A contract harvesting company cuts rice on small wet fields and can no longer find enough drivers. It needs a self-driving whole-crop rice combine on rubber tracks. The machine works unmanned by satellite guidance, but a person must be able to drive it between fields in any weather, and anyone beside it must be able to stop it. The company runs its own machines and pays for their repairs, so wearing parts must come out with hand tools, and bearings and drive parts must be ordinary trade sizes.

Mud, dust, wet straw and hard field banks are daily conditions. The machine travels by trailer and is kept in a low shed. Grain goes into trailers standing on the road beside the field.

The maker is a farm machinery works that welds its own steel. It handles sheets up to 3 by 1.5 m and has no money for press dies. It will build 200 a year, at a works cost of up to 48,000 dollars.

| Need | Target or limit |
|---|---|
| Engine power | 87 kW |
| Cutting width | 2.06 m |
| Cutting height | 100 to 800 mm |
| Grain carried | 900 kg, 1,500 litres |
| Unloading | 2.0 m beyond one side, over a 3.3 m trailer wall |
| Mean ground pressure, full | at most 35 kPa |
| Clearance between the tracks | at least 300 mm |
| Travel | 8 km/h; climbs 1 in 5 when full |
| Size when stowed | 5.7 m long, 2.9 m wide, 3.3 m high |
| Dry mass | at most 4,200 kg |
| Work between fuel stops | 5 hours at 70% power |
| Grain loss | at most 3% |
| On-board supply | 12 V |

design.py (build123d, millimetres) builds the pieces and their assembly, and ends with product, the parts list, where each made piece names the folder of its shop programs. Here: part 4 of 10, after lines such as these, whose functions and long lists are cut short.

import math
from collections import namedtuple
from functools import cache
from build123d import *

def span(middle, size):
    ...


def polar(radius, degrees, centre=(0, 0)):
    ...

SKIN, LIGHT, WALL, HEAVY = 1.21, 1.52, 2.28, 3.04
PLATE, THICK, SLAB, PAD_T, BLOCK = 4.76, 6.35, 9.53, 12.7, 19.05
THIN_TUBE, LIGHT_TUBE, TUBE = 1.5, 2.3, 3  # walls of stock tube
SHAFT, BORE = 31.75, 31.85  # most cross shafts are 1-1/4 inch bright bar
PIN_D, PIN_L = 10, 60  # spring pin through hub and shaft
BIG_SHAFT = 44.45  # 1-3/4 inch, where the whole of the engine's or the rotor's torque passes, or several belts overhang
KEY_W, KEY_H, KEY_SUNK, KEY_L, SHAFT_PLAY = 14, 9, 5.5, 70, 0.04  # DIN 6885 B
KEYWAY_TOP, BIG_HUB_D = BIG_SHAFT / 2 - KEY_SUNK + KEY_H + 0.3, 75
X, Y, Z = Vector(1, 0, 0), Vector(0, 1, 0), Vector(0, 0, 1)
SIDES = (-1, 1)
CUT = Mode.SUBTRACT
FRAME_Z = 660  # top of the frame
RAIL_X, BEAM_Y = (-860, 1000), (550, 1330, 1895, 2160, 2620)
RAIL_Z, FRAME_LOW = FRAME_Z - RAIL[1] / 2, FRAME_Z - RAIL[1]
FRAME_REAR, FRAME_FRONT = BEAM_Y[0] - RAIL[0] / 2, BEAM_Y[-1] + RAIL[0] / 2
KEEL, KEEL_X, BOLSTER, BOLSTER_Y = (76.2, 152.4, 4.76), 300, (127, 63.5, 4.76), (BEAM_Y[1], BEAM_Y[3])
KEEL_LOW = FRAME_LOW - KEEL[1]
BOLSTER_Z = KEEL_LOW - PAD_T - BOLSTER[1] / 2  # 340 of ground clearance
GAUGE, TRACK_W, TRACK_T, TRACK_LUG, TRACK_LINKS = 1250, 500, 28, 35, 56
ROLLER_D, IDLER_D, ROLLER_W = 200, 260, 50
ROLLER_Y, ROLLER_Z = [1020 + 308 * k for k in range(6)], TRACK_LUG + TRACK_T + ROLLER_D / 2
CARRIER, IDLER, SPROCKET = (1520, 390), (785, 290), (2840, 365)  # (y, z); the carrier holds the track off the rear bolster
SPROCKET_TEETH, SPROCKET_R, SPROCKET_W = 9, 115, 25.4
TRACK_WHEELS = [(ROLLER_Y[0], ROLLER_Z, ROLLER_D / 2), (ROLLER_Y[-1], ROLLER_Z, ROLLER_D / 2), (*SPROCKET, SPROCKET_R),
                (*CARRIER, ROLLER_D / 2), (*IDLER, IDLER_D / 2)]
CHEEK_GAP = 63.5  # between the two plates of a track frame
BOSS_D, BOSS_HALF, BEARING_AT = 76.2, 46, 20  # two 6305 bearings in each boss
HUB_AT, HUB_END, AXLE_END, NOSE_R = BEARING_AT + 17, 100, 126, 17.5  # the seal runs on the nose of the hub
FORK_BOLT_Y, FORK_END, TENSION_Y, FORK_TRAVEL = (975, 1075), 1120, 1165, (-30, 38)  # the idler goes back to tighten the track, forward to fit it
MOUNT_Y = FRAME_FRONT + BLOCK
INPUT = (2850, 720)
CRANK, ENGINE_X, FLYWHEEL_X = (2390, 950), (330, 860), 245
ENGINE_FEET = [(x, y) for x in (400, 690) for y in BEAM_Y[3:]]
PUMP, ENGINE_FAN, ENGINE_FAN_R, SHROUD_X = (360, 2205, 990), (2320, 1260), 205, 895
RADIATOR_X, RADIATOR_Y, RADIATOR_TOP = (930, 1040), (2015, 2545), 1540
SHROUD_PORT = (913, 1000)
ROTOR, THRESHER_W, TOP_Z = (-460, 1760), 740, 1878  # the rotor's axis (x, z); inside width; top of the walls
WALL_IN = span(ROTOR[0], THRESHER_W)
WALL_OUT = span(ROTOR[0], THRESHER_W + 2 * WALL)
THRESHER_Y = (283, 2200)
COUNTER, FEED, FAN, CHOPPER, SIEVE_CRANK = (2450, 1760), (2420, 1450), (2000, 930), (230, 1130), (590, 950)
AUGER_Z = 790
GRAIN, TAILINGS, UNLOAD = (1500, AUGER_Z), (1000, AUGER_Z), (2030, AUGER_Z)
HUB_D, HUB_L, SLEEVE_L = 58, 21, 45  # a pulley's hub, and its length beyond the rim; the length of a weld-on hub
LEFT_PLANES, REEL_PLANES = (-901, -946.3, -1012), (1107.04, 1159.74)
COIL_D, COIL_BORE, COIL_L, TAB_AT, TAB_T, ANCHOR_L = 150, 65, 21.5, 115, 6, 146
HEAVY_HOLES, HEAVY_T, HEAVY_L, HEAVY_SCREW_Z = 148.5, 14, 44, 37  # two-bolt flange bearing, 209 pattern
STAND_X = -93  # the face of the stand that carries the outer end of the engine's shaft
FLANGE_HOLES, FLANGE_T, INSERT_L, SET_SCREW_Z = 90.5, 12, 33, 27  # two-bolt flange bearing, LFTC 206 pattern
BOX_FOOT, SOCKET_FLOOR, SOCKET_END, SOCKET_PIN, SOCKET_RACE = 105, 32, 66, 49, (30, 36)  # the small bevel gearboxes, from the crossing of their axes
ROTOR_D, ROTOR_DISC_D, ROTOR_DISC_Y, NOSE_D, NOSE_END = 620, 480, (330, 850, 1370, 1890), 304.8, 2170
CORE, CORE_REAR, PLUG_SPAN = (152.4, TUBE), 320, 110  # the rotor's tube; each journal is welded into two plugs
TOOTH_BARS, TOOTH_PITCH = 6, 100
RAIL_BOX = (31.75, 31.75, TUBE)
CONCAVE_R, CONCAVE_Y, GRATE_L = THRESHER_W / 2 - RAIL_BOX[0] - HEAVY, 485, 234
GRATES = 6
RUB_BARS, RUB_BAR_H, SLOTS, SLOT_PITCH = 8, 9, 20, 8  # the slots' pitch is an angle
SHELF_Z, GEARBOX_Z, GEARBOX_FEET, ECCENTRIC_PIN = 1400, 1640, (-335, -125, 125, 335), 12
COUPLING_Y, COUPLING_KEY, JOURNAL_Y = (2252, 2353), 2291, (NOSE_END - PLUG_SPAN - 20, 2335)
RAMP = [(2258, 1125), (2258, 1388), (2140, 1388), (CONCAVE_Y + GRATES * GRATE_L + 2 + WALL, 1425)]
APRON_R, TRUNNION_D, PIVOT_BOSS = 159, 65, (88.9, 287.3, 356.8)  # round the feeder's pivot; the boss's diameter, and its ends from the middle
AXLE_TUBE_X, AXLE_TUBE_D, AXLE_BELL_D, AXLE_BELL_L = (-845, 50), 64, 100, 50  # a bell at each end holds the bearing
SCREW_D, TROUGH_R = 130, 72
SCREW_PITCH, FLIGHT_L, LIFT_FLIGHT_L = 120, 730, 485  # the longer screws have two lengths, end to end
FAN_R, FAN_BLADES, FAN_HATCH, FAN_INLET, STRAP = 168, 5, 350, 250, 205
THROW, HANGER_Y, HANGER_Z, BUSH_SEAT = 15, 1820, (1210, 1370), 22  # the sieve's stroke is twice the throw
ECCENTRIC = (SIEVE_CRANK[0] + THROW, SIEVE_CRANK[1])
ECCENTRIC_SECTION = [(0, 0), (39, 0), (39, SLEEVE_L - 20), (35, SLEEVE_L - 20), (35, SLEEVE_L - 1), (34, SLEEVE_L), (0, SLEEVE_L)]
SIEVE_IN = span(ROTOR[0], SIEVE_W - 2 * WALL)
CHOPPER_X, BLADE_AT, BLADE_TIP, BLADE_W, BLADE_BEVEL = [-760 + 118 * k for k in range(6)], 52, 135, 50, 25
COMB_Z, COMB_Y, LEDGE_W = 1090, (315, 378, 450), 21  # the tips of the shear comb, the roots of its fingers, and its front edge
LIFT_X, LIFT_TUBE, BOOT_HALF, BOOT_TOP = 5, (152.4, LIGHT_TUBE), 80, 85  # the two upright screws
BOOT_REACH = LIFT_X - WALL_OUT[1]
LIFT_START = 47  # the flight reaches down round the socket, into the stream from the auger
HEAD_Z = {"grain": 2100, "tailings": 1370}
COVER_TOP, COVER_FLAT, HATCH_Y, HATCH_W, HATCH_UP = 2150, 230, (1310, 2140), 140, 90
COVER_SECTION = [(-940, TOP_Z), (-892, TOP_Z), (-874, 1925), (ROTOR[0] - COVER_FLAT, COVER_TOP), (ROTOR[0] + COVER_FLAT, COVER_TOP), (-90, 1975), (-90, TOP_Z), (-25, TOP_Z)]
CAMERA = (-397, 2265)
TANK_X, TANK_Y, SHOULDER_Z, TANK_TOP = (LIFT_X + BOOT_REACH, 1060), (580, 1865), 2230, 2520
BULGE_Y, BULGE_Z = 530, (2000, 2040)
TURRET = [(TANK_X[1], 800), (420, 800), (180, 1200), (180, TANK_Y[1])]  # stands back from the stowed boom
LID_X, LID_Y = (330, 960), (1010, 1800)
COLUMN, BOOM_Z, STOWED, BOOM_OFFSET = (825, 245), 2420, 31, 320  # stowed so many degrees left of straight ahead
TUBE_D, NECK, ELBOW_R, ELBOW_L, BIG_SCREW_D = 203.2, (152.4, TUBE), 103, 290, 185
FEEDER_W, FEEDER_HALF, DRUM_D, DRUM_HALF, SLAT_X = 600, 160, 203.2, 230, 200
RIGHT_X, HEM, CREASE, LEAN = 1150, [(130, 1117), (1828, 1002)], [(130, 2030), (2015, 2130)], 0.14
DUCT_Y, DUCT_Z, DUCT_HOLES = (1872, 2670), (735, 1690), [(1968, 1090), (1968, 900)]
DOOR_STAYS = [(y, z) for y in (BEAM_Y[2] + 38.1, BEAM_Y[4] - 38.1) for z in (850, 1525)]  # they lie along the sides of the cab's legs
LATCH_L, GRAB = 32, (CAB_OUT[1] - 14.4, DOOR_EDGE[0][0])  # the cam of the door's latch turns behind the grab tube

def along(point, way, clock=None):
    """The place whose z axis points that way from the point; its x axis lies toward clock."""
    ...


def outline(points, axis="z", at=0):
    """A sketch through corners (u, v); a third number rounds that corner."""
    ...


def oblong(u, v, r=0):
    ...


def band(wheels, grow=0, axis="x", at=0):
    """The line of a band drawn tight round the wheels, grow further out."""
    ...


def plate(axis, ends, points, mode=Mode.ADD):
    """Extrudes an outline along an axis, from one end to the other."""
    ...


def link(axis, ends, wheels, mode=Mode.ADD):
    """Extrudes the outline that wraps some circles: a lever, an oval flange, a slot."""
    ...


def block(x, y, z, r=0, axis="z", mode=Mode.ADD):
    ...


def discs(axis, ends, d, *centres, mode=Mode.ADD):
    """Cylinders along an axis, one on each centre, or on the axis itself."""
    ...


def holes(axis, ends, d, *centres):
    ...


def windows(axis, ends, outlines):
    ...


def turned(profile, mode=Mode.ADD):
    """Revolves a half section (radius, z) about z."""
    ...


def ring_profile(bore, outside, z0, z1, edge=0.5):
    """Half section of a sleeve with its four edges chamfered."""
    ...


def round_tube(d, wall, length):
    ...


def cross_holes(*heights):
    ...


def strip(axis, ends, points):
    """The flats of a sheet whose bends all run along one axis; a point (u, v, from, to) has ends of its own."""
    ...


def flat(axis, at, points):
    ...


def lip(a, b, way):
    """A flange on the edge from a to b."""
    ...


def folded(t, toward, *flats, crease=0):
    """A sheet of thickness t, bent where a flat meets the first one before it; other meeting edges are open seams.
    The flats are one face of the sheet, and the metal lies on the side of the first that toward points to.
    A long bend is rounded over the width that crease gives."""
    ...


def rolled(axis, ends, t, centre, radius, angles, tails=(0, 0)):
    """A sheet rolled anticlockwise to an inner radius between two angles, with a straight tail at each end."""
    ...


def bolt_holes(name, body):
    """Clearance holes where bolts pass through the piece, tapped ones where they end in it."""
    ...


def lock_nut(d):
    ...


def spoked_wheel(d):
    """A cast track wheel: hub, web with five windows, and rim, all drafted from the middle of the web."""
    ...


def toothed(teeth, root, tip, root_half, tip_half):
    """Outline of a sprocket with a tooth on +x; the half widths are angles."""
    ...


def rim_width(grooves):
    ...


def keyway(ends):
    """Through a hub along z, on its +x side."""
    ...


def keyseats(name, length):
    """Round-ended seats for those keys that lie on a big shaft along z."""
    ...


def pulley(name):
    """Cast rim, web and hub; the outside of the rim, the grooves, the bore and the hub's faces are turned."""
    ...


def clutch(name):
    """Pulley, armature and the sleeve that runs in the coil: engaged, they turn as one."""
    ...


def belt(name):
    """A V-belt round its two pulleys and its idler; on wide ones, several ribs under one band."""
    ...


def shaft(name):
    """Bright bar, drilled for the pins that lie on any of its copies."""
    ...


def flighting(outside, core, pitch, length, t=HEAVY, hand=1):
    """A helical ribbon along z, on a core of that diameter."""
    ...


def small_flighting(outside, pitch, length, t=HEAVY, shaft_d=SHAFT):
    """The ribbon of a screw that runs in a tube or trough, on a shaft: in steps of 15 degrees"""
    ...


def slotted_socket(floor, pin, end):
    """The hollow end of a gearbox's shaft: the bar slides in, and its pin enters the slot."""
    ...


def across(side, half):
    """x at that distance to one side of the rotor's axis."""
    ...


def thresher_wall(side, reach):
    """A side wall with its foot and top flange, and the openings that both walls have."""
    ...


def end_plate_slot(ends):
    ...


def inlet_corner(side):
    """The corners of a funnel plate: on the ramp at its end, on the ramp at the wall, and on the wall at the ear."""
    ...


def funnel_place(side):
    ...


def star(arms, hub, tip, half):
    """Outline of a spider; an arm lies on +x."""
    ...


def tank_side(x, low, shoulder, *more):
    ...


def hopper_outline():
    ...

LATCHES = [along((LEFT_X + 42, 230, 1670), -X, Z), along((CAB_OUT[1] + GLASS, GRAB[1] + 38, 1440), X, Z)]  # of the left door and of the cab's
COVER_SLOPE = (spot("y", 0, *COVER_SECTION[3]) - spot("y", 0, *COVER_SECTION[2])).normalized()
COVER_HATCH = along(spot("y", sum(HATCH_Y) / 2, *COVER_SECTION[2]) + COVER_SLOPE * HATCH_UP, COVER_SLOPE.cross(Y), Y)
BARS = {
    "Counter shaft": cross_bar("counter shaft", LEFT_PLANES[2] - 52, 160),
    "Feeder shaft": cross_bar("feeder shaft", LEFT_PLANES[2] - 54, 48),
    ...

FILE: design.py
@cache
def make_leg_web():
    """Ties the two cheeks under a bolster, against the side force of steering."""
    with BuildPart() as piece:
        block(span(0, CHEEK_GAP), span(0, SLAB), (ROLLER_Z + 46 + PLATE, BOLSTER_Z - BOLSTER[1] / 2))
        holes("y", span(0, SLAB), 36, (0, IDLER[1]))  # for the tension bolt and its socket
    return piece.part


@cache
def make_roller_boss():
    """Bored from each end for a 6305 bearing and a 35 x 62 seal; packed with grease."""
    with BuildPart() as piece:
        seat, outside = (62 - 0.03) / 2, BOSS_D / 2
        half = [(27.5, BEARING_AT), (seat, BEARING_AT), (seat, BOSS_HALF - 1), (32, BOSS_HALF), (outside - 1, BOSS_HALF), (outside, BOSS_HALF - 1)]
        turned([(r, -z) for r, z in half] + half[::-1])
    return piece.part


@cache
def make_tension_lug():
    with BuildPart() as piece:
        block(span(0, CHEEK_GAP), (0, BLOCK), span(0, 70))
        bolt_holes("Tension lug", piece.part)
    return piece.part


@cache
def make_idler_fork():
    with BuildPart() as piece:
        link("x", span(0, THICK), [(*IDLER, 54), (FORK_END - 70, IDLER[1], 40)])
        block(span(0, THICK), (FORK_END - 70, FORK_END), span(IDLER[1], 80))
        holes("x", span(0, THICK), BOSS_D + 0.4, IDLER)
        bolt_holes("Idler fork", piece.part)
    return piece.part


@cache
def make_fork_web():
    """The tension bolt bears on it."""
    with BuildPart() as piece:
        block(span(0, CHEEK_GAP - 2 * THICK), (-BLOCK, 0), span(0, 66))
    return piece.part


@cache
def make_fork_spacer():
    """The clamp bolts draw the cheeks onto the fork, and the fork onto these."""
    with BuildPart() as piece:
        round_tube(25.4, TUBE, CHEEK_GAP - 2 * THICK)
    return piece.part


@cache
def make_transmission_mount():
    """Closes both keels; the step leaves room for the header's cylinder."""
    with BuildPart() as piece:
        half, top = KEEL_X + KEEL[0] / 2 + 6, FRAME_Z - 10
        plate("y", (FRAME_FRONT, MOUNT_Y), [(-half, KEEL_LOW - 6, 10), (half, KEEL_LOW - 6, 10), (half, top, 10), (-235, top, 10), (-235, FRAME_LOW + 2, 10), (-half, FRAME_LOW + 2, 10)])
        bolt_holes("Transmission mount", piece.part)
    return piece.part


@cache
def make_bearing_outer():
    with BuildPart() as piece:
        turned(ring_profile(37.1, 62, 0, 17))
    return piece.part


@cache
def make_bearing_inner():
    with BuildPart() as piece:
        round_tube(37, 6, 17)
    return piece.part


@cache
def make_mud_seal():
    with BuildPart() as piece:
        turned([(NOSE_R, 2), (24, 2), (24, 0), (31, 0), (31, 8), (NOSE_R, 8)])
    return piece.part


@cache
def make_roller_axle():
    """Turns with both of its wheels; an M20 nut at each end clamps wheel and inner ring against the collar."""
    with BuildPart() as piece:
        half = [(SHAFT / 2, BEARING_AT), (12.5, BEARING_AT), (12.5, HUB_AT + 1), (12.47, HUB_AT + 2), (12.47, HUB_END - 15), (11.5, HUB_END - 14), (10, HUB_END - 14), (10, AXLE_END - 1.5), (8.5, AXLE_END), (0, AXLE_END)]
        turned(half + [(r, -z) for r, z in reversed(half)])
    return piece.part


@cache
def make_track_roller():
    with BuildPart() as piece:
        spoked_wheel(ROLLER_D)
    return piece.part


@cache
def make_idler_wheel():
    with BuildPart() as piece:
        spoked_wheel(IDLER_D)
    return piece.part


@cache
def make_axle_nut():
    with BuildPart() as piece:
        lock_nut(20)
    return piece.part


@cache
def make_drive_sprocket():
    with BuildPart() as piece:
        plate("z", span(0, SPROCKET_W), toothed(SPROCKET_TEETH, SPROCKET_R - 8, SPROCKET_R + 22.5, 11, 4))
        holes("z", span(0, SPROCKET_W), 60.4)
        bolt_holes("Drive sprocket", piece.part)
    return piece.part


@cache
def make_track():
    """Lugs outside; inside, the horns of the cores guide the rollers, and the sprocket's teeth enter between the cores."""
    with BuildPart() as piece:
        link("x", span(0, TRACK_W), [(y, z, r + TRACK_T) for y, z, r in TRACK_WHEELS])
        link("x", span(0, TRACK_W), TRACK_WHEELS, CUT)
        cord = band(TRACK_WHEELS, TRACK_T / 2)
        pitches = [along(cord @ (k / TRACK_LINKS), X, cord % (k / TRACK_LINKS)) for k in range(TRACK_LINKS)]
        half, top = TRACK_T / 2, TRACK_T / 2 + TRACK_LUG
        lug = Solid.extrude(outline([(-20, 4 - half), (20, 4 - half), (8, -top), (-8, -top)], "z", 4 - TRACK_W / 2), Z * (TRACK_W - 8))
        horns = [Solid.extrude(outline([(-20, half - 4), (20, half - 4), (10, half + 30), (-10, half + 30)], "z", z), Z * 22) for z in (-42, 20)]
        add([at * shape for at in pitches for shape in (lug, *horns)])
        link("x", span(0, SPROCKET_W + 0.6), [(y, z, r + 22.55) for y, z, r in TRACK_WHEELS], CUT)  # the way of the teeth; the cores that cross it are left undrawn
    return piece.part


@cache
def make_transmission():
    """Gear case with the travel and steering pump-motor units, and the two axle housings."""
    with BuildPart() as piece:
        block((-205, 185), (MOUNT_Y, MOUNT_Y + 20), (425, FRAME_Z - 15), 15, "y")
        plate("x", (-135, 110), [(MOUNT_Y + 10, 430), (2730, 270, 60), (2975, 270, 90), (2975, 500, 60), (2835, 695, 40), (MOUNT_Y + 10, 695)])
        block((75, 150), span(INPUT[0], 190), (610, 810), 25, "x")
        block((-110, 0), (2690, 2785), (685, 780), 15, "x")
        discs("x", span(0, 2 * 575), 110, SPROCKET)
        discs("x", span(0, 2 * 230), 160, SPROCKET)
        for side in SIDES:
            holes("x", (side * 470, side * 580), 55.1, SPROCKET)
        holes("x", (90, 160), BIG_SHAFT + 0.1, INPUT)
        bolt_holes("Transmission", piece.part)
    return piece.part


@cache
def make_drive_axle():
    with BuildPart() as piece:
        turned([(0, -154.9), (27.5, -154.9), (27.5, -49.9), (45, -49.9), (45, -38), (65, -38), (65, -SPROCKET_W / 2), (30, -SPROCKET_W / 2), (30, 14), (28, 16), (0, 16)])
        bolt_holes("Drive axle", piece.part)
    return piece.part


@cache
def make_transmission_input():
    with BuildPart() as piece:
        discs("z", (0, 185), BIG_SHAFT)
        keyseats("Transmission input", 185)
    return piece.part


@cache
def make_engine():
    """Block, head, sump, flywheel housing, turbocharger, silencer, starter, alternator, fan, the hydraulic pump on its gear case, and four solid feet."""
    with BuildPart() as piece:
        y, z = CRANK
        plate("x", ENGINE_X, [(y - 110, 700, 20), (y + 110, 700, 20), (y + 150, 900, 30), (y + 110, 1100, 30), (y + 110, 1380, 20), (y - 110, 1380, 20), (y - 110, 1100, 30), (y - 150, 900, 30)])
        block((350, 840), span(y, 170), (1370, 1450), 30, "x")
        discs("x", (FLYWHEEL_X + 12, ENGINE_X[0] + 5), 356, CRANK)
        discs("x", (340, 800), 190, (y - 190, 1400))
        discs("x", (470, 640), 130, (y - 160, 1210))
        discs("x", (335, 540), 95, (y + 175, 1000))
        discs("x", (700, 855), 130, (y + 130, 1190))
        discs("x", (855, 900), 110, ENGINE_FAN)
        block((ENGINE_X[0], PUMP[0]), (PUMP[1] - 48, y), span(PUMP[2], 160), 25, "x")
        block((PUMP[0], PUMP[0] + 110), span(PUMP[1], 84), span(PUMP[2], 88), 18, "x")
        plate("x", (885, 915), [polar(r, 360 * k / 7 + a, ENGINE_FAN) for k in range(7) for r, a in ((60, -12), (ENGINE_FAN_R, -14), (ENGINE_FAN_R, 14), (60, 12))])
        for foot in ENGINE_FEET:
            discs("z", (FRAME_Z, FRAME_Z + 30), 70, foot)
            block(span(foot[0], 60), sorted((foot[1] + math.copysign(22, y - foot[1]), y)), (FRAME_Z + 20, FRAME_Z + 90))
        holes("x", (FLYWHEEL_X, FLYWHEEL_X + 60), 300.2, CRANK)
        bolt_holes("Engine", piece.part)
    return piece.part


@cache
def make_flywheel():
    """With the stub shaft that carries the pulley and both clutches."""
    with BuildPart() as piece:
        length = FLYWHEEL_X + 59.9 - STAND_X - 0.5
        turned([(0, 0), (150, 0), (150, 45), (140, 59.9), (BIG_SHAFT / 2, 59.9), (BIG_SHAFT / 2, length), (0, length)])
        keyseats("Flywheel", length)
    return piece.part


@cache
def make_radiator():
    with BuildPart() as piece:
        block((SHROUD_X, RADIATOR_X[0]), RADIATOR_Y, (800, RADIATOR_TOP), 12, "x")  # the fan's shroud
        block((SHROUD_X + 2, RADIATOR_X[0]), (RADIATOR_Y[0] + 2, RADIATOR_Y[1] - 2), (802, RADIATOR_TOP - 2), 10, "x", CUT)
        holes("x", span(SHROUD_X, 10), 2 * ENGINE_FAN_R + 14, ENGINE_FAN)
        holes("x", span(SHROUD_X, 10), 56, (2482, 1490))
        holes("y", span(RADIATOR_Y[0], 10), 28, SHROUD_PORT)
        block(RADIATOR_X, RADIATOR_Y, (FRAME_Z, RADIATOR_TOP), 12, "x")
        box = (RADIATOR_X[1], RIGHT_X - 4)  # reaches to the door, so that all the cooling air comes through the screen
        block(box, DUCT_Y, DUCT_Z, 12, "x")
        block((box[0] + 2, box[1]), (DUCT_Y[0] + 2, DUCT_Y[1] - 2), (DUCT_Z[0] + 2, DUCT_Z[1] - 2), 10, "x", CUT)
        block(box, (RADIATOR_Y[0] + 20, RADIATOR_Y[1] - 20), (DUCT_Z[0] + 25, RADIATOR_TOP - 45), 15, "x", CUT)
        for d, centre in (*zip((44, 12), DUCT_HOLES), *((28, c) for c in DOOR_STAYS)):
            holes("x", box, d, centre)
        block((975, 1025), (RADIATOR_Y[0] - 40, RADIATOR_Y[1] + 40), (FRAME_Z, FRAME_Z + 6))
        windows("x", (RADIATOR_X[1] - 8, RADIATOR_X[1]), [oblong((RADIATOR_Y[0] + 25, RADIATOR_Y[1] - 25), span(z, 50)) for z in range(780, 1460, 65)])
        bolt_holes("Radiator", piece.part)
    return piece.part


@cache
def make_engine_stand():
    """Carries the outboard bearing of the engine's shaft; the notch lets the hoses pass."""
    with BuildPart() as piece:
        y, z = CRANK
        plate("x", (STAND_X - PAD_T, STAND_X), [(BEAM_Y[3] - 20, FRAME_Z), (2505, FRAME_Z), (2505, FRAME_Z + 60, 15), (2590, FRAME_Z + 60, 15), (2590, FRAME_Z), (BEAM_Y[4] + 20, FRAME_Z), (BEAM_Y[4] + 20, FRAME_Z + 45),
                                                (y + 140, z + 10, 30), (y + 50, z + 105, 30), (y - 50, z + 105, 30), (y - 100, z + 10, 30), (BEAM_Y[3] - 20, FRAME_Z + 30)])
        holes("x", (STAND_X - PAD_T, STAND_X), 50, CRANK)
        bolt_holes("Engine stand", piece.part)
    return piece.part


@cache
def make_coil_anchor():
    with BuildPart() as piece:
        block((0, ANCHOR_L), span(TAB_AT, 32), (-TAB_T / 2 - PAD_T, -TAB_T / 2))
        bolt_holes("Coil anchor", piece.part)
    return piece.part


# ---- Pieces: drives ----


@cache
def make_unloader_clutch():
    with BuildPart() as piece:
        clutch("Unloader clutch")
    return piece.part


@cache
def make_work_clutch():
    with BuildPart() as piece:
        clutch("Work clutch")
    return piece.part


@cache
def make_clutch_coil():
    """Rides on its own bearing; its tab lies on +x."""
    with BuildPart() as piece:
        turned(ring_profile(COIL_BORE + 0.05, COIL_D, 0.3, COIL_L))
        block((COIL_BORE / 2 + 5, TAB_AT + 14), span(0, TAB_T), (0.3, COIL_L))
        bolt_holes("Clutch coil", piece.part)
    return piece.part


@cache
def make_header_clutch():
    with BuildPart() as piece:
        clutch("Header clutch")
    return piece.part


@cache
def make_small_pulley():
    with BuildPart() as piece:
        pulley("Small pulley")
    return piece.part


@cache
def make_triple_pulley():
    with BuildPart() as piece:
        pulley("Triple pulley")
    return piece.part


@cache
def make_medium_pulley():
    with BuildPart() as piece:
        pulley("Medium pulley")
    return piece.part


@cache
def make_chopper_drive_pulley():
    with BuildPart() as piece:
        pulley("Chopper drive pulley")
        bolt_holes("Chopper drive pulley", piece.part)
    return piece.part


@cache
def make_large_pulley():
    with BuildPart() as piece:
        pulley("Large pulley")
    return piece.part


@cache
def make_engine_pulley():
    with BuildPart() as piece:
        pulley("Engine pulley")
    return piece.part


@cache
def make_wide_pulley():
    with BuildPart() as piece:
        pulley("Wide pulley")
        bolt_holes("Wide pulley", piece.part)
    return piece.part


@cache
def make_work_pulley():
    with BuildPart() as piece:
        pulley("Work pulley")
        bolt_holes("Work pulley", piece.part)
    return piece.part


@cache
def make_unloader_pulley():
    with BuildPart() as piece:
        pulley("Unloader pulley")
    return piece.part


@cache
def make_weld_on_hub():
    """Its bore leaves room for the welding jig's error between two hubs on one shaft."""
    with BuildPart() as piece:
        turned(ring_profile(32, HUB_D - 2, 0, SLEEVE_L, 1))
        cross_holes(SLEEVE_L / 2)
    return piece.part


@cache
def make_spring_pin():
    with BuildPart() as piece:
        discs("z", span(0, PIN_L), PIN_D)
        holes("z", span(0, PIN_L), PIN_D - 4)
    return piece.part


@cache
def make_key():
    with BuildPart() as piece:
        block((BIG_SHAFT / 2 - KEY_SUNK, BIG_SHAFT / 2 - KEY_SUNK + KEY_H), span(0, KEY_W), span(0, KEY_L))
    return piece.part


@cache
def make_flange_bearing():
    with BuildPart() as piece:
        link("z", (0, FLANGE_T), [(-FLANGE_HOLES / 2, 0, 11), (0, 0, 38), (FLANGE_HOLES / 2, 0, 11), (0, 0, 38)])
        discs("z", (0, 21), 66)
        holes("z", (0, 21), 46.1)
        bolt_holes("Flange bearing", piece.part)
    return piece.part


@cache
def make_bearing_insert():
    with BuildPart() as piece:
        turned(ring_profile(SHAFT + 0.03, 46, 1, INSERT_L))
        holes("y", (0, 30), 6, (0, SET_SCREW_Z))
    return piece.part


@cache
def make_heavy_bearing():
    with BuildPart() as piece:
        link("z", (0, HEAVY_T), [(-HEAVY_HOLES / 2, 0, 15), (0, 0, 54), (HEAVY_HOLES / 2, 0, 15), (0, 0, 54)])
        discs("z", (0, 30), 100)
        holes("z", (0, 30), 62.1)
        bolt_holes("Heavy bearing", piece.part)
    return piece.part


@cache
def make_heavy_insert():
    with BuildPart() as piece:
        turned(ring_profile(BIG_SHAFT + 0.03, 62, 1, HEAVY_L))
        holes("y", (0, 40), 6, (0, HEAVY_SCREW_Z))
    return piece.part


@cache
def make_set_screw():
    with BuildPart() as piece:
        discs("z", (-8, 0), 6)
        plate("z", (-3, 0), [polar(1.73, 60 * k) for k in range(6)], CUT)
    return piece.part


@cache
def make_bevel_box():
    with BuildPart() as piece:
        block(span(0, 84), span(0, 84), span(0, 84), 14)
        discs("z", (-BOX_FOOT, 0), 56)
        link("z", (-BOX_FOOT, 24 - BOX_FOOT), [(0, -FLANGE_HOLES / 2, 12), (0, 0, 32), (0, FLANGE_HOLES / 2, 12), (0, 0, 32)])
        for axis in "xz":
            holes(axis, (-5, 50), 50.1)
            holes(axis, (SOCKET_RACE[0] - 0.05, SOCKET_RACE[1] + 0.05), 54.1)
        bolt_holes("Bevel box", piece.part)
    return piece.part

@cache
def make_bevel_socket():
    with BuildPart() as piece:
        turned([(0, 10.3), (10, 10.3), (25, 25.3), (25, SOCKET_END), (0, SOCKET_END)])
        discs("z", SOCKET_RACE, 54)
        slotted_socket(SOCKET_FLOOR, SOCKET_PIN, SOCKET_END)
    return piece.part


@cache
def make_travel_belt():
    with BuildPart() as piece:
        belt("Travel belt")
    return piece.part


@cache
def make_work_belt():
    with BuildPart() as piece:
        belt("Work belt")
    return piece.part


@cache
def make_unloader_belt():
    with BuildPart() as piece:
        belt("Unloader belt")
    return piece.part


@cache
def make_chopper_belt():
    with BuildPart() as piece:
        belt("Chopper belt")
    return piece.part


@cache
def make_fan_belt():
    with BuildPart() as piece:
        belt("Fan belt")
    return piece.part


@cache
def make_feeder_belt():
    with BuildPart() as piece:
        belt("Feeder belt")
    return piece.part


@cache
def make_grain_belt():
    with BuildPart() as piece:
        belt("Grain belt")
    return piece.part


@cache
def make_tailings_belt():
    with BuildPart() as piece:
        belt("Tailings belt")
    return piece.part


@cache
def make_sieve_belt():
    with BuildPart() as piece:
        belt("Sieve belt")
    return piece.part


@cache
def make_header_belt():
    with BuildPart() as piece:
        belt("Header belt")
    return piece.part


@cache
def make_first_reel_belt():
    with BuildPart() as piece:
        belt("First reel belt")
    return piece.part


@cache
def make_second_reel_belt():
    with BuildPart() as piece:
        belt("Second reel belt")
    return piece.part


# ---- Pieces: thresher ----


@cache
def make_left_wall():
    with BuildPart() as piece:
        thresher_wall(-1, 170)
        holes("x", span(WALL_IN[0], 10), 38, GRAIN, TAILINGS)
        bolt_holes("Left wall", piece.part)
    return piece.part


@cache
def make_wall_doubler():
    """Seats the feeder's trunnion; its ear carries the post of the feeder belt's tensioner."""
    with BuildPart() as piece:
        y, z = FEED
        plate("x", (0, PAD_T), [(y - 110, z - 110, 20), (2535, z - 110, 20), (2535, z + 19), (2665, z + 19, 15), (2665, z + 90, 30), (2560, GEARBOX_Z - 6, 20), (y - 110, GEARBOX_Z - 6, 20)])
        link("x", (0, PAD_T), [(*FEED, 19), (2700, z, 19)], CUT)
        holes("x", (0, PAD_T), TRUNNION_D + 0.2, FEED)
        bolt_holes("Wall doubler", piece.part)
    return piece.part


@cache
def make_trunnion():
    """The feeder swings on its greased spigot, and the feeder's shaft runs free through it."""
    with BuildPart() as piece:
        r, tip = TRUNNION_D / 2 - 0.03, THRESHER_W / 2 + WALL - PIVOT_BOSS[2] + 32
        turned([(18, -PAD_T), (65, -PAD_T), (65, 0), (r, 0), (r, tip - 2), (r - 1, tip), (18, tip)])
        bolt_holes("Trunnion", piece.part)
    return piece.part


@cache
def make_sieve_baffle():
    """Sheds the grain past the gap between wall and sieve."""
    with BuildPart() as piece:
        folded(LIGHT, X, *strip("y", span(0, GRATES * GRATE_L), [(0, 30), (0, 0), (65, -60)]))
    return piece.part


@cache
def make_right_wall():
    with BuildPart() as piece:
        thresher_wall(1, 68)
        holes("x", span(WALL_IN[1], 10), 2 * TROUGH_R, GRAIN, TAILINGS)
        block(span(WALL_IN[1], 10), span(TAILINGS[0], 140), span(HEAD_Z["tailings"], 130), 10, "x", CUT)
        block((-78, 0), span(GRAIN[0], 170), span(TOP_Z, 10), mode=CUT)
        bolt_holes("Right wall", piece.part)
    return piece.part


@cache
def make_rear_plate():
    """Carries the rotor's rear bearing; its flange is the shelf of the fuel tank, and the left door's latch turns behind its ear."""
    with BuildPart() as piece:
        (left, right), y, (x, reach, z) = (-930, -20), THRESHER_Y[0], LATCHES[0].position + Vector(LATCH_L - HEAVY, 22, 0)
        face = flat("y", y, [(left, SHELF_Z), (right, SHELF_Z), (right, TOP_Z), (left, TOP_Z), (left, z + 60), (x, z + 25), (x, z - 25), (left, z - 60)])
        folded(HEAVY, -Y, face, lip(face[0], face[1], Y * (110 - y)), lip(face[5], face[6], Y * (reach - y)))
        end_plate_slot(span(y, 10))
        bolt_holes("Rear plate", piece.part)
    return piece.part


@cache
def make_front_plate():
    with BuildPart() as piece:
        block(WALL_OUT, (THRESHER_Y[1], THRESHER_Y[1] + PLATE), (GEARBOX_Z, TOP_Z))
        end_plate_slot(span(THRESHER_Y[1], 10))
        bolt_holes("Front plate", piece.part)
    return piece.part


@cache
def make_gearbox_shelf():
    """The gearbox's outer feet stand beside the walls, which take the pull of the belts."""
    with BuildPart() as piece:
        block(span(ROTOR[0], 780), (THRESHER_Y[1] + PLATE, 2595), (GEARBOX_Z, GEARBOX_Z + THICK), 8)
        bolt_holes("Gearbox shelf", piece.part)
    return piece.part


@cache
def make_inlet_ramp():
    """Leads the crop from the feeder up under the rotor's nose; its two ears close the corners beside the concave."""
    with BuildPart() as piece:
        y, z = RAMP[-1]
        folded(WALL, -Y, *strip("x", WALL_IN, RAMP), *(lip((across(side, 130), y, z), (across(side, THRESHER_W / 2), y, z), Z * (ROTOR[1] + 50 - z)) for side in SIDES))
        link("y", span(y, 8), [(*ROTOR, CONCAVE_R - 5), (ROTOR[0], TOP_Z, CONCAVE_R - 5)], CUT)
        bolt_holes("Inlet ramp", piece.part)
    return piece.part


@cache
def make_inlet_seal():
    with BuildPart() as piece:
        (y, z), ends = RAMP[1], span(ROTOR[0], FEEDER_W - 4)
        plate("x", ends, [(y, z - 55), (y + 6, z - 55), (y + 6, z - 6), (y + 20, z + 6), (y + 14, z + 12), (y, z - 2)])
        holes("x", ends, 2 * (APRON_R + LIGHT), FEED)
        bolt_holes("Inlet seal", piece.part)
    return piece.part


@cache
def make_funnel_plate():
    """Two of these gather the crop from the ramp into the concave."""
    with BuildPart() as piece:
        plate("z", span(0, WALL), [(*tuple((funnel_place(1).inverse() * Pos(p)).position)[:2], 3) for p in inlet_corner(1)])
    return piece.part


@cache
def make_inlet_liner():
    """Closes the gap between a wall and the feeder's side."""
    with BuildPart() as piece:
        step = (THRESHER_W - FEEDER_W) / 2 - 6
        folded(WALL, Y, *strip("z", span(0, GEARBOX_Z - 5 - RAMP[1][1]), [(1.8, RAMP[2][0] + 10), (step, RAMP[1][0] - 23), (step, RAMP[1][0] + 42)]))
    return piece.part


@cache
def make_auger_trough():
    with BuildPart() as piece:
        rolled("x", span(0, THRESHER_W), LIGHT, (0, 0), TROUGH_R, (235, 305), (252, 252))
    return piece.part


@cache
def make_auger_hood():
    """Makes a tube of the trough's end, so that the auger presses the grain up into the lift."""
    with BuildPart() as piece:
        rolled("x", (-180, 0), LIGHT, (0, 0), TROUGH_R, (-43.3, 223.3))
    return piece.part


@cache
def make_fan_scroll():
    with BuildPart() as piece:
        rolled("x", WALL_IN, LIGHT, FAN, FAN_R + 20, (-128, 145), (160, 0))
    return piece.part


@cache
def make_tapped_pad():
    with BuildPart() as piece:
        discs("z", (0, BLOCK), 56)
        bolt_holes("Tapped pad", piece.part)
    return piece.part


@cache
def make_fan_strap():
    """Closes the hole that the fan goes in by, and carries a bearing across the inlet."""
    with BuildPart() as piece:
        discs("z", (0, PLATE), 2 * STRAP + 46)
        holes("z", (0, PLATE), FAN_INLET)
        block(span(0, FAN_INLET + 20), span(0, 80), (0, PLATE))
        holes("z", (0, PLATE), 38)
        bolt_holes("Fan strap", piece.part)
    return piece.part


@cache
def make_fan_shutter():
    """Swings over the inlet to set the blast; its bolt clamps it."""
    with BuildPart() as piece:
        link("z", span(0, LIGHT), [(0, 0, 18), (35, -95, 10), (265, -95, 10), (235, -45, 25), (150, -25, 25)])
        bolt_holes("Fan shutter", piece.part)
    return piece.part


@cache
def make_fan_spider():
    with BuildPart() as piece:
        plate("z", (0, PLATE), star(FAN_BLADES, 34, FAN_R - LIGHT - 25, 14))
        holes("z", (0, PLATE), SHAFT + 0.3)
        with PolarLocations(0, FAN_BLADES):
            add(Solid.make_box(FAN_R, LIGHT + 2, PLATE, Plane((80, -LIGHT / 2 - 1, 0))), mode=CUT)
    return piece.part


@cache
def make_fan_blade():
    with BuildPart() as piece:
        block((80, FAN_R), span(0, LIGHT), span(0, THRESHER_W - 16), 5, "y")
    return piece.part


@cache
def make_long_cross_shaft():
    with BuildPart() as piece:
        shaft("Long cross shaft")
    return piece.part


@cache
def make_auger_flighting():
    with BuildPart() as piece:
        small_flighting(SCREW_D, SCREW_PITCH, FLIGHT_L)
    return piece.part


@cache
def make_boot_side():
    """Two of these, a floor and a lid make the foot of an upright screw, or upside down its head."""
    with BuildPart() as piece:
        folded(WALL, Y, *strip("z", span(0, BOOT_TOP + BOX_FOOT), [(BOOT_REACH, 122), (BOOT_REACH, BOOT_HALF), (-82, BOOT_HALF), (-82, 0.3)])[1::-1],
               lip((-82, BOOT_HALF, -(BOOT_TOP + BOX_FOOT) / 2), (-82, BOOT_HALF, (BOOT_TOP + BOX_FOOT) / 2), Y * (0.05 - BOOT_HALF)))
        bolt_holes("Boot side", piece.part)
    return piece.part


@cache
def make_boot_floor():
    with BuildPart() as piece:
        block((-88, BOOT_REACH), span(0, 2 * BOOT_HALF + 12), (-BOX_FOOT - PLATE, -BOX_FOOT), 4)
        holes("z", (-BOX_FOOT - PLATE, -BOX_FOOT), 38)
        bolt_holes("Boot floor", piece.part)
    return piece.part


@cache
def make_boot_ring():
    """Welded into a head; the screw goes in through it, and the plate with its bearing is bolted on."""
    with BuildPart() as piece:
        block((-82, BOOT_REACH - 8), span(0, 2 * BOOT_HALF), (-BOX_FOOT, SLAB - BOX_FOOT), 4)
        holes("z", (-BOX_FOOT, SLAB - BOX_FOOT), SCREW_D + 4)
        bolt_holes("Boot ring", piece.part)
    return piece.part


@cache
def make_boot_lid():
    with BuildPart() as piece:
        block((-88, BOOT_REACH), span(0, 2 * BOOT_HALF + 12), (BOOT_TOP, BOOT_TOP + WALL), 4)
        holes("z", (BOOT_TOP, BOOT_TOP + WALL), LIFT_TUBE[0] + 0.3)
    return piece.part


@cache
def make_grain_lift_tube():
    with BuildPart() as piece:
        round_tube(*LIFT_TUBE, HEAD_Z["grain"] - AUGER_Z - 2 * BOOT_TOP + 8)
    return piece.part


@cache
def make_tailings_lift_tube():
    with BuildPart() as piece:
        round_tube(*LIFT_TUBE, HEAD_Z["tailings"] - AUGER_Z - 2 * BOOT_TOP + 8)
    return piece.part


@cache
def make_grain_lift_shaft():
    with BuildPart() as piece:
        shaft("Grain lift shaft")
    return piece.part


@cache
def make_tailings_lift_shaft():
    with BuildPart() as piece:
        shaft("Tailings lift shaft")
    return piece.part


@cache
def make_lift_flighting():
    with BuildPart() as piece:
        small_flighting(SCREW_D, SCREW_PITCH, LIFT_FLIGHT_L)
        holes("z", (0, SOCKET_END + 2 - LIFT_START), PIN_L + 2)
    return piece.part


@cache
def make_thrower():
    """Two at the top of each upright screw fling the grain out of its head."""
    with BuildPart() as piece:
        block((SHAFT / 2, SCREW_D / 2 - 1), span(0, HEAVY), (-40, 62))
    return piece.part


@cache
def make_sieve_side():
    with BuildPart() as piece:
        plate("x", (0, WALL), [(500, 1290, 10), (500, 865, 60), (690, 865, 40), (740, 925, 40), (1310, 925, 20), (1400, 1030, 40), (1700, 1030, 20), (1770, 1160, 20), (2080, 1160, 10), (2080, 1290, 10)])
        holes("x", (0, WALL), 126.4, ECCENTRIC)
        bolt_holes("Sieve side", piece.part)
    return piece.part


@cache
def make_grain_pan():
    """Stepped, so that shaking walks the grain to the rear, where it ends in a rake of fingers."""
    with BuildPart() as piece:
        steps = [(2075 - 80 * k - run, 1262 - rise) for k in range(7) for run, rise in ((0, 18), (55, 0))]
        folded(LIGHT, Z, *strip("x", SIEVE_IN, [*steps[:-1], (1420, 1244)]), crease=5)
        windows("z", span(1244, 8), [oblong(span(ROTOR[0] + 26 * k, 19), (1400, 1570), 4) for k in range(-12, 13)])
    return piece.part


@cache
def make_chaffer():
    with BuildPart() as piece:
        block(SIEVE_IN, (520, 1560), (1185, 1185 + LIGHT))
        windows("z", (1185, 1185 + LIGHT), [oblong(span(across(side, 165), 300), span(y, 20)) for side in SIDES for y in range(560, 1530, 32)])
    return piece.part


@cache
def make_grain_sieve():
    with BuildPart() as piece:
        block(SIEVE_IN, (880, 1690), (1065, 1065 + LIGHT))
        windows("z", (1065, 1065 + LIGHT), [oblong(span(across(k - 3.5, 80), 72), span(y, 8)) for k in range(8) for y in range(915, 1665, 18)])
    return piece.part


@cache
def make_return_pan():
    """Leads what falls through the rear of the grain sieve forward to the grain auger."""
    with BuildPart() as piece:
        folded(LIGHT, Z, *strip("x", SIEVE_IN, [(885, 1055), (1295, 935)]))
    return piece.part


@cache
def make_tailings_pan():
    """Leads what falls through the rear of the chaffer forward to the tailings auger."""
    with BuildPart() as piece:
        folded(LIGHT, Z, *strip("x", SIEVE_IN, [(515, 1140), (800, 1010)]))
    return piece.part


@cache
def make_eccentric_ring():
    with BuildPart() as piece:
        turned([(49, 0), (63, 0), (63, 26), (56, 26), (54.98, 25), (54.98, 5), (49, 5)])
    return piece.part


@cache
def make_eccentric_bearing_outer():
    with BuildPart() as piece:
        turned(ring_profile(84.1, 110, 0, 20))
    return piece.part


@cache
def make_eccentric_bearing_inner():
    with BuildPart() as piece:
        round_tube(84, 7, 20)
    return piece.part


@cache
def make_eccentric():
    """Its bore lies off centre by the throw."""
    with BuildPart() as piece:
        turned(ECCENTRIC_SECTION)
        holes("z", (0, SLEEVE_L), BORE, (THROW, 0))
        holes("y", span(0, 100), PIN_D, (THROW, ECCENTRIC_PIN))
    return piece.part


@cache
def make_sieve_hanger():
    with BuildPart() as piece:
        link("x", span(0, SLAB), [(0, z, 21) for z in HANGER_Z])
        holes("x", span(0, SLAB), BUSH_SEAT, *((0, z) for z in HANGER_Z))
    return piece.part


@cache
def make_bronze_bush():
    with BuildPart() as piece:
        round_tube(BUSH_SEAT + 0.04, 3.02, SLAB)
    return piece.part


@cache
def make_concave_grate():
    """Grain falls through the slots between the rub bars."""
    with BuildPart() as piece:
        rolled("y", (0, GRATE_L), HEAVY, (0, 0), CONCAVE_R, (180, 360), (50, 50))
        slot = lambda a: Solid.extrude(outline([polar(r, a + turn) for r, turn in ((300, -1.5), (360, -1.5), (360, 1.5), (300, 1.5))], "y", 20), Y * (GRATE_L - 40))
        add([slot(270 + SLOT_PITCH * (k - (SLOTS - 1) / 2)) for k in range(SLOTS)], mode=CUT)
    return piece.part


@cache
def make_rub_bar():
    """Stands proud of the grates, between two rows of slots; the teeth comb the heads over it."""
    with BuildPart() as piece:
        block((CONCAVE_R - 0.02 - RUB_BAR_H, CONCAVE_R - 0.02), span(0, THICK), (0, GRATES * GRATE_L))
    return piece.part


@cache
def make_concave_rail():
    with BuildPart() as piece:
        block(span(0, RAIL_BOX[0]), (0, GRATES * GRATE_L), span(0, BLOCK))
        bolt_holes("Concave rail", piece.part)
    return piece.part


@cache
def make_rotor_shaft():
    with BuildPart() as piece:
        round_tube(*CORE, NOSE_END - CORE_REAR)
    return piece.part


@cache
def make_core_plug():
    with BuildPart() as piece:
        round_tube(CORE[0] - 2 * CORE[1] - 0.3, (CORE[0] - 2 * CORE[1] - BIG_SHAFT - 0.6) / 2, SLAB)
    return piece.part


@cache
def make_rotor_journal():
    with BuildPart() as piece:
        discs("z", (0, JOURNAL_Y[1] - JOURNAL_Y[0]), BIG_SHAFT)
        keyseats("Rotor journal", JOURNAL_Y[1] - JOURNAL_Y[0])
    return piece.part


@cache
def make_rotor_disc():
    with BuildPart() as piece:
        discs("z", (0, PLATE), ROTOR_DISC_D)
        holes("z", (0, PLATE), CORE[0] + 0.4)
        holes("z", (0, PLATE), 90, *(polar(160, 60 * k + 30) for k in range(6)))
        with PolarLocations(0, TOOTH_BARS):
            add(Solid.make_box(40, SLAB + 0.4, PLATE, Plane((215, -SLAB / 2 - 0.2, 0))), mode=CUT)
    return piece.part


@cache
def make_tooth_bar():
    """Every other bar lies end for end, so that its teeth run midway between those of its neighbours."""
    with BuildPart() as piece:
        length, back, tip = ROTOR_DISC_Y[-1] - ROTOR_DISC_Y[0] + 20, 250, ROTOR_D / 2
        teeth = [(r, z + run, round_) for z in range(65, length - 100, TOOTH_PITCH) for r, run, round_ in ((back, -14, 8), (tip, -6, 4), (tip, 6, 4), (back, 14, 8))]
        plate("y", span(0, SLAB), [(215, 0), (back, 0), *teeth, (back, length), (215, length)])
    return piece.part


@cache
def make_rotor_nose():
    with BuildPart() as piece:
        round_tube(NOSE_D, TUBE, NOSE_END - ROTOR_DISC_Y[-1] - PLATE)
    return piece.part


@cache
def make_nose_disc():
    with BuildPart() as piece:
        round_tube(NOSE_D - 2, (NOSE_D - BIG_SHAFT - 2.3) / 2, PLATE)
    return piece.part


@cache
def make_nose_flight():
    with BuildPart() as piece:
        flighting(600, NOSE_D, 460, 230, PLATE)
    return piece.part


@cache
def make_rotor_gearbox():
    with BuildPart() as piece:
        base = GEARBOX_Z + THICK
        block(span(ROTOR[0], 290), span(COUNTER[0], 180), (base, base + 12), 15)
        block(span(ROTOR[0], 190), span(COUNTER[0], 190), (base, ROTOR[1] + 95), 30, "y")
        for x in (across(1, GEARBOX_FEET[0]), across(1, GEARBOX_FEET[-1])):
            block(span(x, 50), span(COUNTER[0], 180), (base, base + 12), 15)
            block(span(x, 24), span(COUNTER[0], 64), (base, ROTOR[1]))
        discs("x", AXLE_TUBE_X, AXLE_TUBE_D, COUNTER)
        for x, side in zip(AXLE_TUBE_X, SIDES):
            discs("x", sorted((x, x - side * AXLE_BELL_L)), AXLE_BELL_D, COUNTER)
        holes("x", AXLE_TUBE_X, BIG_SHAFT + 0.1, COUNTER)
        holes("y", (COUPLING_Y[1], COUNTER[0]), BIG_SHAFT + 0.1, ROTOR)
        bolt_holes("Rotor gearbox", piece.part)
    return piece.part


@cache
def make_counter_shaft():
    """The work pulley and the chopper's are keyed; the fan's and the feeder's are pinned on the nose."""
    with BuildPart() as piece:
        place, length = BARS["Counter shaft"]
        shaft("Counter shaft")
        step = LEFT_PLANES[1] + rim_width(1) / 2 + 0.3 - place.position.X
        discs("z", (step, length), BIG_SHAFT)
        fillet(piece.edges().filter_by(GeomType.CIRCLE).filter_by(lambda e: abs(e.arc_center.Z - step) < 0.01 and e.radius < SHAFT / 2 + 0.01), 1.5)
        keyseats("Counter shaft", length)
    return piece.part


@cache
def make_rotor_coupling():
    """The gearbox's output shaft, with a curved-tooth coupling that takes up what the rotor is out of line; its teeth are left undrawn"""
    with BuildPart() as piece:
        mouth, back, seat = (COUNTER[0] - y for y in (*COUPLING_Y, JOURNAL_Y[1] + 1))
        discs("z", (BIG_SHAFT / 2 + 0.1, back), BIG_SHAFT)
        discs("z", (back, mouth), BIG_HUB_D)
        discs("z", (back + 3, mouth - 35), 120)
        holes("z", (seat, mouth), BIG_SHAFT + SHAFT_PLAY)
        keyway((seat, mouth))
        bolt_holes("Rotor coupling", piece.part)
    return piece.part


@cache
def make_short_cross_shaft():
    with BuildPart() as piece:
        shaft("Short cross shaft")
    return piece.part


@cache
def make_chopper_disc():
    with BuildPart() as piece:
        round_tube(150, (150 - SHAFT - 0.3) / 2, PAD_T)
        bolt_holes("Chopper disc", piece.part)
    return piece.part


@cache
def make_chopper_blade():
    """Its leading edge is bevelled."""
    with BuildPart() as piece:
        block((28, BLADE_TIP), span(0, BLADE_W), (0, PLATE))
        plate("x", (0, BLADE_TIP), [(-BLADE_W / 2, 0.4), (-BLADE_W / 2, 10), (9.6 / math.tan(math.radians(BLADE_BEVEL)) - BLADE_W / 2, 10)], CUT)
        bolt_holes("Chopper blade", piece.part)
    return piece.part


@cache
def make_comb_ledge():
    with BuildPart() as piece:
        block(span(0, LEDGE_W), span(0, COMB_Y[2] - COMB_Y[1]), (-PAD_T, 0))
        bolt_holes("Comb ledge", piece.part)
    return piece.part


@cache
def make_shear_comb():
    """Holds the straw up on both sides of each blade; with it and the chopper off, the sieve slides out at the rear."""
    with BuildPart() as piece:
        left, right = span(ROTOR[0], THRESHER_W - 4)
        fingers = [(x + PAD_T + PLATE / 2 + run, COMB_Y[k], 3) for x in CHOPPER_X for side in (-32, 10) for run, k in ((side, 1), (side, 0), (side + 22, 0), (side + 22, 1))]
        plate("z", (COMB_Z, COMB_Z + SLAB), [(left, COMB_Y[2]), (left, COMB_Y[1]), *fingers, (right, COMB_Y[1]), (right, COMB_Y[2])])
        bolt_holes("Shear comb", piece.part)
    return piece.part


@cache
def make_rotor_cover():
    with BuildPart() as piece:
        folded(LIGHT, Z, *strip("y", THRESHER_Y, COVER_SECTION))
        block((-78, 0), span(GRAIN[0], 170), span(TOP_Z, 10), mode=CUT)
        extrude(COVER_HATCH * outline(oblong(span(0, HATCH_Y[1] - HATCH_Y[0] - 40), span(0, HATCH_W - 56), 15), "z", -2), amount=6, dir=COVER_SLOPE.cross(Y), mode=CUT)
        bolt_holes("Rotor cover", piece.part)
    return piece.part


@cache
def make_cover_end():
    """With two lifting eyes."""
    with BuildPart() as piece:
        half = [(440, TOP_Z + 0.5), (345, 2040, 20), (340, 2110, 25), (COVER_FLAT + 10, COVER_TOP + 5, 20)]
        plate("y", (0, HEAVY), half + [(-x, *rest) for x, *rest in reversed(half)])
        holes("y", (0, HEAVY), 28, (-312, 2088), (312, 2088))
        bolt_holes("Cover end", piece.part)
    return piece.part


@cache
def make_cover_vane():
    """Set askew, it leads the straw to the rear; it is bolted, so that it can be renewed."""
    with BuildPart() as piece:
        folded(HEAVY, -Z, *strip("x", span(0, 430), [(36, 0), (0, 0), (0, -105)]))
        plate("y", span(0, 10), [(-240, -115), (0, -35, 380), (240, -115)], CUT)
        bolt_holes("Cover vane", piece.part)
    return piece.part


@cache
def make_cover_hatch():
    with BuildPart() as piece:
        block(span(0, HATCH_Y[1] - HATCH_Y[0]), span(0, HATCH_W), (LIGHT, 2 * LIGHT), 12)
        bolt_holes("Cover hatch", piece.part)
    return piece.part


@cache
def make_camera_bracket():
    with BuildPart() as piece:
        plate("y", (THRESHER_Y[0] - HEAVY - PLATE, THRESHER_Y[0] - HEAVY), [(CAMERA[0] + side * 55, *rest) for side, *rest in ((-1, 2110), (1, 2110), (1, CAMERA[1] + 55, 50), (-1, CAMERA[1] + 55, 50))])
        bolt_holes("Camera bracket", piece.part)
    return piece.part


# ---- Pieces: tank and unloader ----


@cache
def make_tank_hopper():
    """Both slopes and the trough of the floor screw."""
    with BuildPart() as piece:
        run = lambda angle, x: abs((polar(TROUGH_R + LIGHT, angle)[0] + COLUMN[0] - x) / math.sin(math.radians(angle)))
        rolled("y", TANK_Y, LIGHT, (COLUMN[0], AUGER_Z), TROUGH_R, (225, 325), (run(225, TANK_X[0] + WALL), run(325, TANK_X[1] - WALL)))
    return piece.part


@cache
def make_screw_cover():
    """Keeps the weight of the grain off the floor screw; the grain runs in under its edges."""
    with BuildPart() as piece:
        folded(WALL, Z, *strip("y", TANK_Y, [(COLUMN[0] - 85, AUGER_Z + 55), (COLUMN[0], AUGER_Z + 135), (COLUMN[0] + 85, AUGER_Z + 55)]))
    return piece.part


@cache
def make_tank_left_wall():
    """Its flange is the shoulder that the stowed boom lies over."""
    with BuildPart() as piece:
        top, right = SHOULDER_Z + WALL, TANK_X[1] - WALL - 1
        shoulder = [(TANK_X[0], BULGE_Y - WALL), (TANK_X[1], BULGE_Y - WALL), TURRET[0], (right, TURRET[0][1]), (right, 830), (440, 830), (210, 1215), (210, TANK_Y[1]), (TANK_X[0], TANK_Y[1])]
        folded(WALL, X, tank_side(TANK_X[0], 1395, top, (TANK_Y[1], top)), flat("z", top, shoulder))
        block(span(TANK_X[0], 10), span(GRAIN[0], 140), span(HEAD_Z["grain"], 130), 10, "x", CUT)
        bolt_holes("Tank left wall", piece.part)
    return piece.part


@cache
def make_tank_right_wall():
    """Its flange is the roof."""
    with BuildPart() as piece:
        top, rear = TANK_TOP + WALL, TURRET[0][1]
        roof = [(TANK_X[1], rear - 10), (412, rear - 10), (170, 1195), (170, TANK_Y[1] + WALL), (TANK_X[1], TANK_Y[1] + WALL)]
        folded(WALL, -X, tank_side(TANK_X[1], 975, SHOULDER_Z, (TANK_Y[1], top), (rear, top), (rear, SHOULDER_Z)), flat("z", top, roof))
        block((LID_X[0] + 70, LID_X[1] - 70), (LID_Y[0] + 70, LID_Y[1] - 70), span(TANK_TOP, 10), 40, mode=CUT)
        bolt_holes("Tank right wall", piece.part)
    return piece.part


@cache
def make_tank_rear():
    with BuildPart() as piece:
        right, left = hopper_outline()
        face = flat("y", TANK_Y[0], [*right, (TANK_X[1], BULGE_Z[0]), (TANK_X[0], BULGE_Z[0]), *left])
        folded(WALL, -Y, face, *strip("x", TANK_X, [(TANK_Y[0], BULGE_Z[0]), (BULGE_Y, BULGE_Z[1]), (BULGE_Y, SHOULDER_Z)]))
        holes("y", span(TANK_Y[0], 10), NECK[0] + 0.8, (COLUMN[0], AUGER_Z))
        bolt_holes("Tank rear", piece.part)
    return piece.part
